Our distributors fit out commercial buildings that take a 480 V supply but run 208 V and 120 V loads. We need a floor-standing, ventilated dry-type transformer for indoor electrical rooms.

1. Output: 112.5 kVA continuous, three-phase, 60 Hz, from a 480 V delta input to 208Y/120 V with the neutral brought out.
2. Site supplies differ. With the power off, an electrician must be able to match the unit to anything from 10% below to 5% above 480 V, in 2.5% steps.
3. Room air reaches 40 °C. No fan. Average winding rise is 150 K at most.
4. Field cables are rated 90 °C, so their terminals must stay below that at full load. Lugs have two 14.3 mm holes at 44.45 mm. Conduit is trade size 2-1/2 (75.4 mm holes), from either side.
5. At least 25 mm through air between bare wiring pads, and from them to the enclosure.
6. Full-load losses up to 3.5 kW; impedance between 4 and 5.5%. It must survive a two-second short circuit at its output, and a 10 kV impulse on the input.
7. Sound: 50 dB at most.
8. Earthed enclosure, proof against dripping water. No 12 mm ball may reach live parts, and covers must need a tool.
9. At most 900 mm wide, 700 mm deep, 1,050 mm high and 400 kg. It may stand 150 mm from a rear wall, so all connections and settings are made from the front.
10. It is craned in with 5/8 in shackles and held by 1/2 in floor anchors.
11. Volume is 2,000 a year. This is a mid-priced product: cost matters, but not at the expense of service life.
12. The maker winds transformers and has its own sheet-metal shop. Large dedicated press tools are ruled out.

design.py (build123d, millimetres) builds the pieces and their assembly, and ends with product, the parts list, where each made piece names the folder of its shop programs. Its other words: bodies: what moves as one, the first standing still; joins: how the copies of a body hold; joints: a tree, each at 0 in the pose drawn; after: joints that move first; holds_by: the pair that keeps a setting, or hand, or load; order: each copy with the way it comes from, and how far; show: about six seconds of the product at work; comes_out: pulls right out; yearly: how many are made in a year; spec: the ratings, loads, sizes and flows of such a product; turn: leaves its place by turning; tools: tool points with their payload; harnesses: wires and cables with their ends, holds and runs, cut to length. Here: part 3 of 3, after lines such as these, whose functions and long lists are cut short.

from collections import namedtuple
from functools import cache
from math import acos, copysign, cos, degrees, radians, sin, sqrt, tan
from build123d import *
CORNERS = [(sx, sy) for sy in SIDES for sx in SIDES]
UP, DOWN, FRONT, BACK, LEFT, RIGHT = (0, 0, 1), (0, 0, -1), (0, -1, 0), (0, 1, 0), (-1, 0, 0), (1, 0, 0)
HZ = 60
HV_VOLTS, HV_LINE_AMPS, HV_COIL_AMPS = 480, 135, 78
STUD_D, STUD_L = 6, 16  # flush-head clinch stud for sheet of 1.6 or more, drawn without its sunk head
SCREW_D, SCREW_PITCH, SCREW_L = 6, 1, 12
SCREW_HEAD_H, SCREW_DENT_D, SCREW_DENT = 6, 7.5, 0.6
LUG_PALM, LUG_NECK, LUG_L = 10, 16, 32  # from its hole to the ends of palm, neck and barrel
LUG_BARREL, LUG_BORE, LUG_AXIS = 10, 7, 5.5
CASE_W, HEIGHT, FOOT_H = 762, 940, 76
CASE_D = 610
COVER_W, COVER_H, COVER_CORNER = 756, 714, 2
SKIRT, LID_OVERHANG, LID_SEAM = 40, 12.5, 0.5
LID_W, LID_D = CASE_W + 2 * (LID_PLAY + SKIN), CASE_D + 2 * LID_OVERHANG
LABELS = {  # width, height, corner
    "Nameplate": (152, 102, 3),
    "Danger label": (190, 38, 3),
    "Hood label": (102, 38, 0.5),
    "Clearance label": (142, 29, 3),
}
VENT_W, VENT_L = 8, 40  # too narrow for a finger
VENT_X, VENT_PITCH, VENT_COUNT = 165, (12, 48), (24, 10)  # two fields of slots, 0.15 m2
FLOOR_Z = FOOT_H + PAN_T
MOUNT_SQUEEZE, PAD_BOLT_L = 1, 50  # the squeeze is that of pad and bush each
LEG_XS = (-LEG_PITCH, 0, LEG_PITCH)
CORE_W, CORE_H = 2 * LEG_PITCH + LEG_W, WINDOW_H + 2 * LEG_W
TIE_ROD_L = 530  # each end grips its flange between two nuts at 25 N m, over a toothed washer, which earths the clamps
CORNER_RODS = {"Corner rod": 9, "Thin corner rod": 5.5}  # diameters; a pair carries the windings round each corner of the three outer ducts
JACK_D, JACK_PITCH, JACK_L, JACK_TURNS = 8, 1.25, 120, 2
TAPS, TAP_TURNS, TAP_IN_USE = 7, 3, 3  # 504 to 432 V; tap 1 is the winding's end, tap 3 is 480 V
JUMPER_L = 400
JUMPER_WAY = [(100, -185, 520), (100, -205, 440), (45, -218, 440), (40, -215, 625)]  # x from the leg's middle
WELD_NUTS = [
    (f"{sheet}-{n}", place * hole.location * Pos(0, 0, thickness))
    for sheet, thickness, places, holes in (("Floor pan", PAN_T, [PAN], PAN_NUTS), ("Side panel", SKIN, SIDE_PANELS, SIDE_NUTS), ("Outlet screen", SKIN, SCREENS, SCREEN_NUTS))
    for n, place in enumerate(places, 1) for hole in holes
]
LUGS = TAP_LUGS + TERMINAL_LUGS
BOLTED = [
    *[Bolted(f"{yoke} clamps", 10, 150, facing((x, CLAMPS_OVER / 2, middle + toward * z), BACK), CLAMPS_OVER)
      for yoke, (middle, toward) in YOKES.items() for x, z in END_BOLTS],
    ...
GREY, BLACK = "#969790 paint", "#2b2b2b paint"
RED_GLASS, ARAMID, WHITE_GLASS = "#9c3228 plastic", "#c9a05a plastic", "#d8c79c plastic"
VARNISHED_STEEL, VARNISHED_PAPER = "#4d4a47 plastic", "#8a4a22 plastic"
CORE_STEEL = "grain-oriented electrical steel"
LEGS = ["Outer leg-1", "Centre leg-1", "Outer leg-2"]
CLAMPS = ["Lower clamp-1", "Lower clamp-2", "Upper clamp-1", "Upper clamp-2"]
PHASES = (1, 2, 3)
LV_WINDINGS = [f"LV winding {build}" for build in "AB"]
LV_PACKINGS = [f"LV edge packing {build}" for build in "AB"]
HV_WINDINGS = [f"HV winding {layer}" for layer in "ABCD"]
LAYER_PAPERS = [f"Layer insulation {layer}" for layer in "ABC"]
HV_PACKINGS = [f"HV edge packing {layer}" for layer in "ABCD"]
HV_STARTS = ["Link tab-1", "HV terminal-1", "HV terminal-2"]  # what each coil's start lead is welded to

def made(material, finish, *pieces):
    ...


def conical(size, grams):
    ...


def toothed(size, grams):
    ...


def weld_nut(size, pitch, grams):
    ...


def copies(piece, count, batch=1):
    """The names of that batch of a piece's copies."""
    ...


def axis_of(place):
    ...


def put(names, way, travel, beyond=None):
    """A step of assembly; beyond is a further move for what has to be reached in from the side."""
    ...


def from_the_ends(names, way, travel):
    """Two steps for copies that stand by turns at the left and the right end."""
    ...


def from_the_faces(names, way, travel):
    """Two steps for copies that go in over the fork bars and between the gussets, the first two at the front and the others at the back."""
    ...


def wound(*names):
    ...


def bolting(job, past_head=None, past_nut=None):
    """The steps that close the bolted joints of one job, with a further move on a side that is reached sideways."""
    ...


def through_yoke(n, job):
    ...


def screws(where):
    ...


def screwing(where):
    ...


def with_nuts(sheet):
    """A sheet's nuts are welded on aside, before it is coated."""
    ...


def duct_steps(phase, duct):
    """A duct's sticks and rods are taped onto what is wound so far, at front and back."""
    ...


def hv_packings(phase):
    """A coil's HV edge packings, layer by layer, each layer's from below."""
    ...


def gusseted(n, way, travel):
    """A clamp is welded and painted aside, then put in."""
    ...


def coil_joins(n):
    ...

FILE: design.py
def coil_steps(n):
    """A coil grows outward from its former, each stage wound tight over what is there."""
    lv = [[wound(f"{build}-{n}"), wound(*copies(packing, 2, n))] for build, packing in zip(LV_WINDINGS, LV_PACKINGS)]
    hv = [[wound(name) for name in (f"{layer}-{n}", *ends)] for layer, ends in zip(HV_WINDINGS, hv_packings(n))]
    papers = [wound(f"{paper}-{n}") for paper in LAYER_PAPERS]
    return {"group": f"coil {n}", "steps": [
        {"put": [f"Coil former-{n}"]},
        *duct_steps(n, 0),
        put(f"Lead backing-{2 * n - 1}", FRONT, 30),
        put(f"LV start lead-{n}", FRONT, 30),  # with the foil's end already pressed onto it
        *lv[0], *duct_steps(n, 1), *lv[1],
        put(f"LV finish lead-{n}", FRONT, 100),
        put(f"Lead backing-{2 * n}", FRONT, 100),
        *duct_steps(n, 2),
        wound(f"Winding barrier-{n}"),
        *hv[0], papers[0], *hv[1], papers[1], *duct_steps(n, 3), *hv[2], papers[2], *hv[3],
        put(copies("Tap tab", TAPS, n), FRONT, 60),  # each is welded on before its turn is laid down, its tinned flag in cooled copper jaws
        put(f"Tap board-{n}", FRONT, 60),
        wound(f"Tap board band-{n}", f"Finish band-{n}"),
        wound(f"Coil band-{n}"),
        put(f"LV terminal-{n}", FRONT, 60),
        put(HV_STARTS[n - 1], UP, 130),
    ]}

def tie_nuts(batch, way):
    """The washers and nuts inside the lower (1) or upper (2) clamps."""
    return [step for piece in ("Tie rod washer", "Tie rod nut") for step in from_the_faces(copies(piece, 4, batch), way, 25)]


CORE_AND_COILS = [
    {"put": ["Yoke-1"]},
    put(LEGS, UP, 120),
    put("Clamp liner-1", FRONT, 20),
    put("Clamp liner-2", BACK, 20),
    put(copies("Bar liner", 3), DOWN, 20),
    *gusseted(1, FRONT, 30),
    *gusseted(2, BACK, 30),
    put(copies("Core support bar", 3), FRONT, 200),
    *through_yoke(1, "lower yoke"),
    *bolting("lower clamps"),
    put(copies("Neutral support", 2), UP, 20),
    *bolting("neutral supports"),
    put(copies("Coil block", 12), UP, 20),
    put(copies("Leg liner", 6), UP, CORE_H),
    *[coil_steps(n) for n in PHASES],
    *[put(f"@coil {n}", UP, CORE_H) for n in PHASES],
    put(copies("Phase stick", 2), BACK, 220),
    put(copies("Phase stick", 2, 2), BACK, 220),
    put(copies("Coil wedge", 12), UP, CORE_H),
    {"group": "neutral", "steps": [{"put": ["Neutral bar-1"]}, put("Neutral terminal-1", DOWN, 30)]},
    put("@neutral", FRONT, 60),
    *bolting("neutral bar"),
    {"group": "link and H3", "steps": [{"put": ["HV terminal-3"]}, put("Delta link-1", UP, 30)]},
    put("@link and H3", UP, 120),
    *bolting("link on tab"),
    put("Yoke-2", UP, 120),
    put(copies("Top block", 12), UP, 120),
    put(copies("Coil pad", 12), UP, 120),
    put(copies("Pressure plate", 12), UP, 120),
    put(copies("Tie rod toothed washer", 4), UP, 20),
    put(copies("Tie rod back nut", 4), UP, 20),
    put(copies("Tie rod", 4), UP, CORE_H),
    *tie_nuts(1, DOWN),
    put(copies("Tie rod back nut", 4, 2), UP, 60),  # set so that the upper clamps' holes line up with the yoke's
    put(copies("Tie rod toothed washer", 4, 2), UP, 60),
    put("Clamp liner-3", UP, 100),
    put("Clamp liner-4", BACK, 20),
    *gusseted(3, UP, 120),
    *gusseted(4, UP, 120),
    put("Core earth tab-1", UP, 100),
    *tie_nuts(2, UP),
    put(copies("Jack lock nut", 12), UP, 20),
    put(copies("Jack screw", 12), UP, JACK_L + 10),  # set before the yoke is bolted, so that the tie rods take their thrust
    *through_yoke(2, "upper yoke"),
    *bolting("upper clamps"),
    *bolting("earth tab", past_nut=(0, -200, 0)),
    put("Terminal board-1", FRONT, 120),
    *from_the_ends(copies("Board support", 2), FRONT, 37),
    *bolting("board supports", past_head=(0, -100, 0)),
    *bolting("board"),
    *bolting("terminals"),
    *bolting("delta link"),
    put(copies("Rail spacer", 2), UP, 20),
    put("Terminal rail-1", FRONT, 80),
    *bolting("rail"),
    *bolting("stays"),
    put(copies("Cable lug", 3), FRONT, 40),
    *bolting("taps", (60, -120, 0), (60, -120, 0)),
    put(copies("Cable lug", 3, 2), DOWN, 20),
    *bolting("jumpers"),
    put("Earth strap-1", FRONT, 40),
    *bolting("strap on clamp", past_nut=(-200, -200, 0)),
]

# Nothing is hinged or guided. A screw is free after ten turns, and the rest of its range carries it clear; the front panel is carried
# forward and stood on its edge beside the case, and the lid is lifted off, both by hand
SCREWS_CLEAR, PANEL_OUT, PANEL_ASIDE, LID_LIFT = 64, 60, 90, 250
UNSCREWED = 360 * (SCREW_L + SCREWS_CLEAR) / SCREW_PITCH
FRONT_SCREWS = {f"front screw {n}": screw for n, screw in enumerate(screws("front"), 1)}
LID_SCREWS = {f"lid screw {n}": screw for n, screw in enumerate(screws("lid"), 1)}


def lug_end(n):
    mouth = LUGS[n - 1] * Pos(LUG_L, 0, LUG_AXIS)
    on = copies(HV_WINDINGS[-1], 3) + copies("HV terminal", 3)
    return {"on": on[n - 1], "drawn": f"Cable lug-{n}", "by": "ring M8", "at": tuple(mouth.position), "out": tuple(mouth.x_axis.direction), "row": axis_of(mouth), "mm2": 25, "amps": 130}


def jumper(n):
    """From an H terminal to a tap of its coil, with slack for all seven; it hangs behind the way of the field cables."""
    via = ["tap", JUMPER_L, *[(LEG_XS[n - 1] + x, y, z) for x, y, z in JUMPER_WAY], "line"]
    return {"name": f"Tap jumper {n}", "after": "Earth strap-1", "ends": {"tap": lug_end(n), "line": lug_end(3 + n)},  # it goes in with its lugs
            "runs": [{"via": via, "dressed": True}], "wires": [[f"H{n}", "tap.1", "line.1", "25 mm2 silicone 600 V black", HV_COIL_AMPS]]}


product = {
    "name": "Ventilated dry-type transformer, 112.5 kVA",
    "yearly": 2000,
    "pieces": {
        **made("mild steel S235", GREY, "Foot", "Fork bar"),
        **made("steel DC01", GREY, "Floor pan", "Side panel", "Cover panel", "Lid"),
        **made("steel DC01", BLACK, "Outlet screen"),
        **made("polyester film", "#e6dfd5 plastic", *LABELS),
        **made("rubber CR", "black rubber", "Isolation pad", "Isolation bush"),
        **made("copper ETP", "tin", "Earth bar", "Core earth tab"),
        **made(CORE_STEEL, VARNISHED_STEEL, "Yoke", "Outer leg", "Centre leg"),
        **made("mild steel S235", BLACK, "Lower clamp", "Upper clamp", "Clamp gusset", "Lifting ear", "Core support bar"),
        **made("mild steel S235", "zinc steel", "Pressure plate", "Pad sleeve"),
        **made("aramid paper", ARAMID, "Clamp liner", "Bar liner", "Yoke bolt washer"),
        **made("insulation winding", ARAMID, "Coil former", "Winding barrier", *LAYER_PAPERS, *LV_PACKINGS, *HV_PACKINGS, "Yoke bolt tube"),
        **made("insulation winding", WHITE_GLASS, "Coil band", "Finish band", "Tap board band"),
        **made("aluminium winding", VARNISHED_PAPER, *LV_WINDINGS, *HV_WINDINGS),
        # all that lies in or on the coils, or carries their hot leads, is pultruded in the high-temperature resin of a 220 C system
        **made("pultruded GRP", WHITE_GLASS, "Duct stick", "Phase stick", "Leg liner", "Lead backing", "Coil wedge", "Coil block", "Top block"),
        **made("pultruded GRP", WHITE_GLASS, "Corner stick", *CORNER_RODS, "Tap board", "Terminal board"),
        **made("silicone", "#a5472f rubber", "Coil pad"),
        **made("GPO-3 laminate", RED_GLASS, "Board support", "Neutral support", "Rail spacer", "Terminal rail"),
        # the bent bars are of temper T63, which takes their radius of 1.5 thicknesses
        **made("aluminium 6101-T6", "aluminium", "LV start lead", "LV finish lead", "Neutral bar"),
        **made("aluminium 6101-T6", "tin", "LV terminal", "HV terminal", "Neutral terminal", "Tap tab", "Delta link", "Link tab"),
        "Case screw": {"bought": f"serrated hex washer head screw M{SCREW_D}x{SCREW_L}", "material": "steel", "finish": "zinc steel", "grams": 7,
                       "threads": [{"male": True, "d": SCREW_D, "pitch": SCREW_PITCH, "from": [0, 0, 0], "to": [0, 0, -SCREW_L]}]},
        "Weld nut": weld_nut(SCREW_D, SCREW_PITCH, 6),
        "Cable lug": {"bought": "tinned copper compression lug 25 mm2, M8 hole", "material": "copper", "finish": "tin", "grams": 14},
        "Earth strap": {"bought": "tinned copper earthing braid 50 mm2, 200 between its M8 holes", "material": "copper", "finish": "tin", "grams": 125},
        "Earth stud": {"bought": f"STUD M{STUD_D}x{STUD_L}"},
        "Earth stud washer": toothed(STUD_D, 0.4),
        "Earth stud nut": {"bought": f"ISO4032 M{STUD_D}"},
        "Pad bolt": {"bought": f"ISO4017 M12x{PAD_BOLT_L}"},
        "Pad washer": {"bought": "fender washer 13 x 40 x 3 for M12", "material": "steel", "finish": "zinc steel", "grams": 26},
        "Pad nut": {"bought": "ISO7040 M12"},
        "Tie rod": {"bought": f"ROD M10x{TIE_ROD_L}"},
        "Tie rod washer": {"bought": "ISO7089 M10"},
        "Tie rod nut": {"bought": "ISO4032 M10"},
        "Tie rod toothed washer": toothed(10, 1.1),
        "Tie rod back nut": {"bought": "ISO4032 M10"},
        "Jack screw": {"bought": f"ISO4017 M{JACK_D}x{JACK_L}"},
        "Jack lock nut": {"bought": f"ISO4032 M{JACK_D}"},
        "Jack weld nut": weld_nut(JACK_D, JACK_PITCH, 15),
        **{f"Bolt M{j.size}x{j.length}": {"bought": f"ISO4017 M{j.size}x{j.length}"} for j in BOLTED},
        **{f"Washer M{j.size}": {"bought": f"ISO7089 M{j.size}"} for j in BOLTED},
        **{f"Nut M{j.size}": {"bought": f"ISO4032 M{j.size}"} for j in BOLTED},
        "Conical washer M6": conical(6, 1.4),
        "Conical washer M8": conical(8, 3.1),
        "Conical washer M10": conical(10, 6.5),
        "Wide washer M8": {"bought": "wide plain washer ISO 7093 for M8", "material": "steel", "finish": "zinc steel", "grams": 6.2},
        "Toothed lock washer": toothed(8, 0.7),
    },
    "bodies": {
        "frame": ["Floor pan-1"],
        "front panel": ["Cover panel-1", *[f"{name}-1" for name in LABELS]],
        "lid": ["Lid-1"],
        **{body: [name] for body, (name, _) in (FRONT_SCREWS | LID_SCREWS).items()},
    },
    "joins": [
        *[join for n in PHASES for join in coil_joins(n)],
        ["Delta link-1", "HV terminal-3", "weld"],
        ["Neutral terminal-1", "Neutral bar-1", "weld"],
        *[[gusset, beam, "weld"] for n, beam in enumerate(CLAMPS, 1) for gusset in copies("Clamp gusset", 4, n)],  # MIG fillets of 3
        *[[ear, f"Upper clamp-{n}", "weld"] for n in (1, 2) for ear in copies("Lifting ear", 2, n)],  # MIG fillets of 4 on three sides
        *[[nut, f"Upper clamp-{n}", "weld"] for n in (1, 2) for nut in copies("Jack weld nut", 6, n)],  # projection welds; the thrust presses them onto the flange
        *[[stud, "Floor pan-1", "press"] for stud in copies("Earth stud", 2)],
        *[[liner, f"Yoke-{n}", "glue"] for n in (1, 2) for liner in copies("Clamp liner", 2, n)],  # varnish, as on the phase sticks
        *[[stick, f"{HV_WINDINGS[-1]}-{n}", "glue"] for stick, (sx, _) in zip(copies("Phase stick", 4), CORNERS) for n in (2, 2 + sx)],
        *[[f"{name}-1", "Cover panel-1", "glue"] for name in LABELS],  # self-adhesive
        *[[f"Weld nut-{n}", sheet, "weld"] for n, (sheet, _) in enumerate(WELD_NUTS, 1)],  # projection welds
    ],
    "joints": [
        *[{"name": body, "type": "screw", "on": "frame", "moves": body, "at": tuple(place.position), "axis": axis_of(place),
           "pitch": SCREW_PITCH, "range": [0, UNSCREWED], "comes_out": True} for body, (_, place) in (FRONT_SCREWS | LID_SCREWS).items()],
        {"name": "front panel", "type": "turn-slide", "on": "frame", "moves": "front panel", "at": [-COVER_W / 2, -CASE_D / 2, 0], "axis": FRONT,
         "range": {"slide": [0, PANEL_OUT], "turn": [0, PANEL_ASIDE]}, "comes_out": True, "holds_by": ["Cover panel-1", "Side panel-1"],
         "after": dict.fromkeys(FRONT_SCREWS, UNSCREWED) | {"front panel.slide": PANEL_OUT}},
        {"name": "lid", "type": "slide", "on": "frame", "moves": "lid", "at": [0, 0, HEIGHT], "axis": UP,
         "range": [0, LID_LIFT], "comes_out": True, "holds_by": "hand", "after": dict.fromkeys(LID_SCREWS, UNSCREWED)},
    ],
    # Supply: 480 V, 135 A, three wires from a breaker upstream, on pads H1 to H3. The delta is the nameplate's: 78 A run from each H terminal
    # through its jumper to tap 3 of its coil, and through 120 turns to the start lead: coil 2's lies on H1, coil 3's on H2, coil 1's by the link on H3.
    # Load: 208Y/120 V, 312 A, on pads X1 to X3 and X0. Each LV winding runs from the neutral bar through its start lead, 30 turns
    # and its finish lead to its X terminal. Both windings have one sense, so the LV side lags by 30 degrees.
    # Earth: core, tab, upper clamps, four tie rods with back nuts, lower clamps, the braid across the pads, earth bar, case. There is no motor, fan, switch or sensor.
    # Field cables, of 90 C grade, enter low at the sides and rise behind the front panel in air from the floor; pads and lugs lie below the coils' tops.
    "harnesses": [jumper(n) for n in PHASES],
    "order": [
        *with_nuts("Floor pan-1"),
        put(copies("Earth stud", 2), DOWN, 20),
        put(copies("Foot", 2), DOWN, 20),
        put(copies("Fork bar", 2), UP, 50),
        *bolting("feet"),
        put("Earth bar-1", UP, 40),
        put(copies("Earth stud washer", 2), UP, 40),
        put(copies("Earth stud nut", 2), UP, 40),
        put(copies("Isolation pad", 4), UP, 40),
        put(copies("Pad sleeve", 4), UP, 40),
        {"group": "core and coils", "steps": CORE_AND_COILS},
        put("@core and coils", UP, 100),
        *from_the_faces(copies("Isolation bush", 4), UP, 12),
        *from_the_faces(copies("Pad washer", 4), UP, 5),
        *from_the_ends(copies("Pad bolt", 4), DOWN, PAD_BOLT_L + 1),
        *from_the_faces(copies("Pad nut", 4), UP, 22),
        *bolting("strap on bar", (300, 0, 50), (300, 0, 50)),
        *[{"group": f"side {n}", "steps": with_nuts(f"Side panel-{n}")} for n in (1, 2)],
        put("@side 1", RIGHT, 60),
        put("@side 2", LEFT, 60),
        *screwing("sides"),
        *[{"group": f"screen {n}", "steps": with_nuts(f"Outlet screen-{n}")} for n in (1, 2)],
        *[put(f"@screen {n}", UP, 160) for n in (1, 2)],
        *screwing("screens"),
        put("Cover panel-2", BACK, 60),
        *screwing("rear"),
        put("Cover panel-1", FRONT, 60),
        *screwing("front"),
        put("Lid-1", UP, 60),
        *screwing("lid"),
        put([f"{name}-1" for name in LABELS], FRONT, 20),
    ],
    "show": [
        {"move": dict.fromkeys(FRONT_SCREWS | LID_SCREWS, UNSCREWED), "seconds": 1},
        {"move": {"front panel.slide": PANEL_OUT}, "seconds": 0.5},
        {"move": {"front panel.turn": PANEL_ASIDE}, "seconds": 2},
        {"move": {"lid": LID_LIFT}, "seconds": 2.5},
    ],
    "spec": {
        "size": [LID_W + 2 * SCREW_HEAD_H, LID_D, HEIGHT],
        "grams": 329000,
        "volts": HV_VOLTS, "amps": HV_LINE_AMPS, "hz": HZ, "ka": 2.9, "bil_kv": 10,  # HV side; the LV side gives 208Y/120 V, 312 A and 6.8 kA
        "watts_lost": 3100, "cooling": "AN", "ip": "IP11",  # NEMA type 2: drip-proof; the air passes slots 8 wide in pan and screens
        "mates": [[copy, "NEMA pad 2"] for copy in [*copies("HV terminal", 3), *copies("LV terminal", 3), "Neutral terminal-1"]],
        "swap": {"pull": UP, "grip": "Lifting ear-1", "release": "lid, floor anchors and cable lugs", "live": False, "tools": True},  # slung by all four ears
        "flows": [{"of": "air", "in": [VENT_X + VENT_PITCH[0] / 2, 3 * VENT_PITCH[1], FLOOR_Z], "out": [0, SKIRT - CASE_D / 2, HEIGHT - SKIRT], "bore": VENT_W - 1}],
    },
}
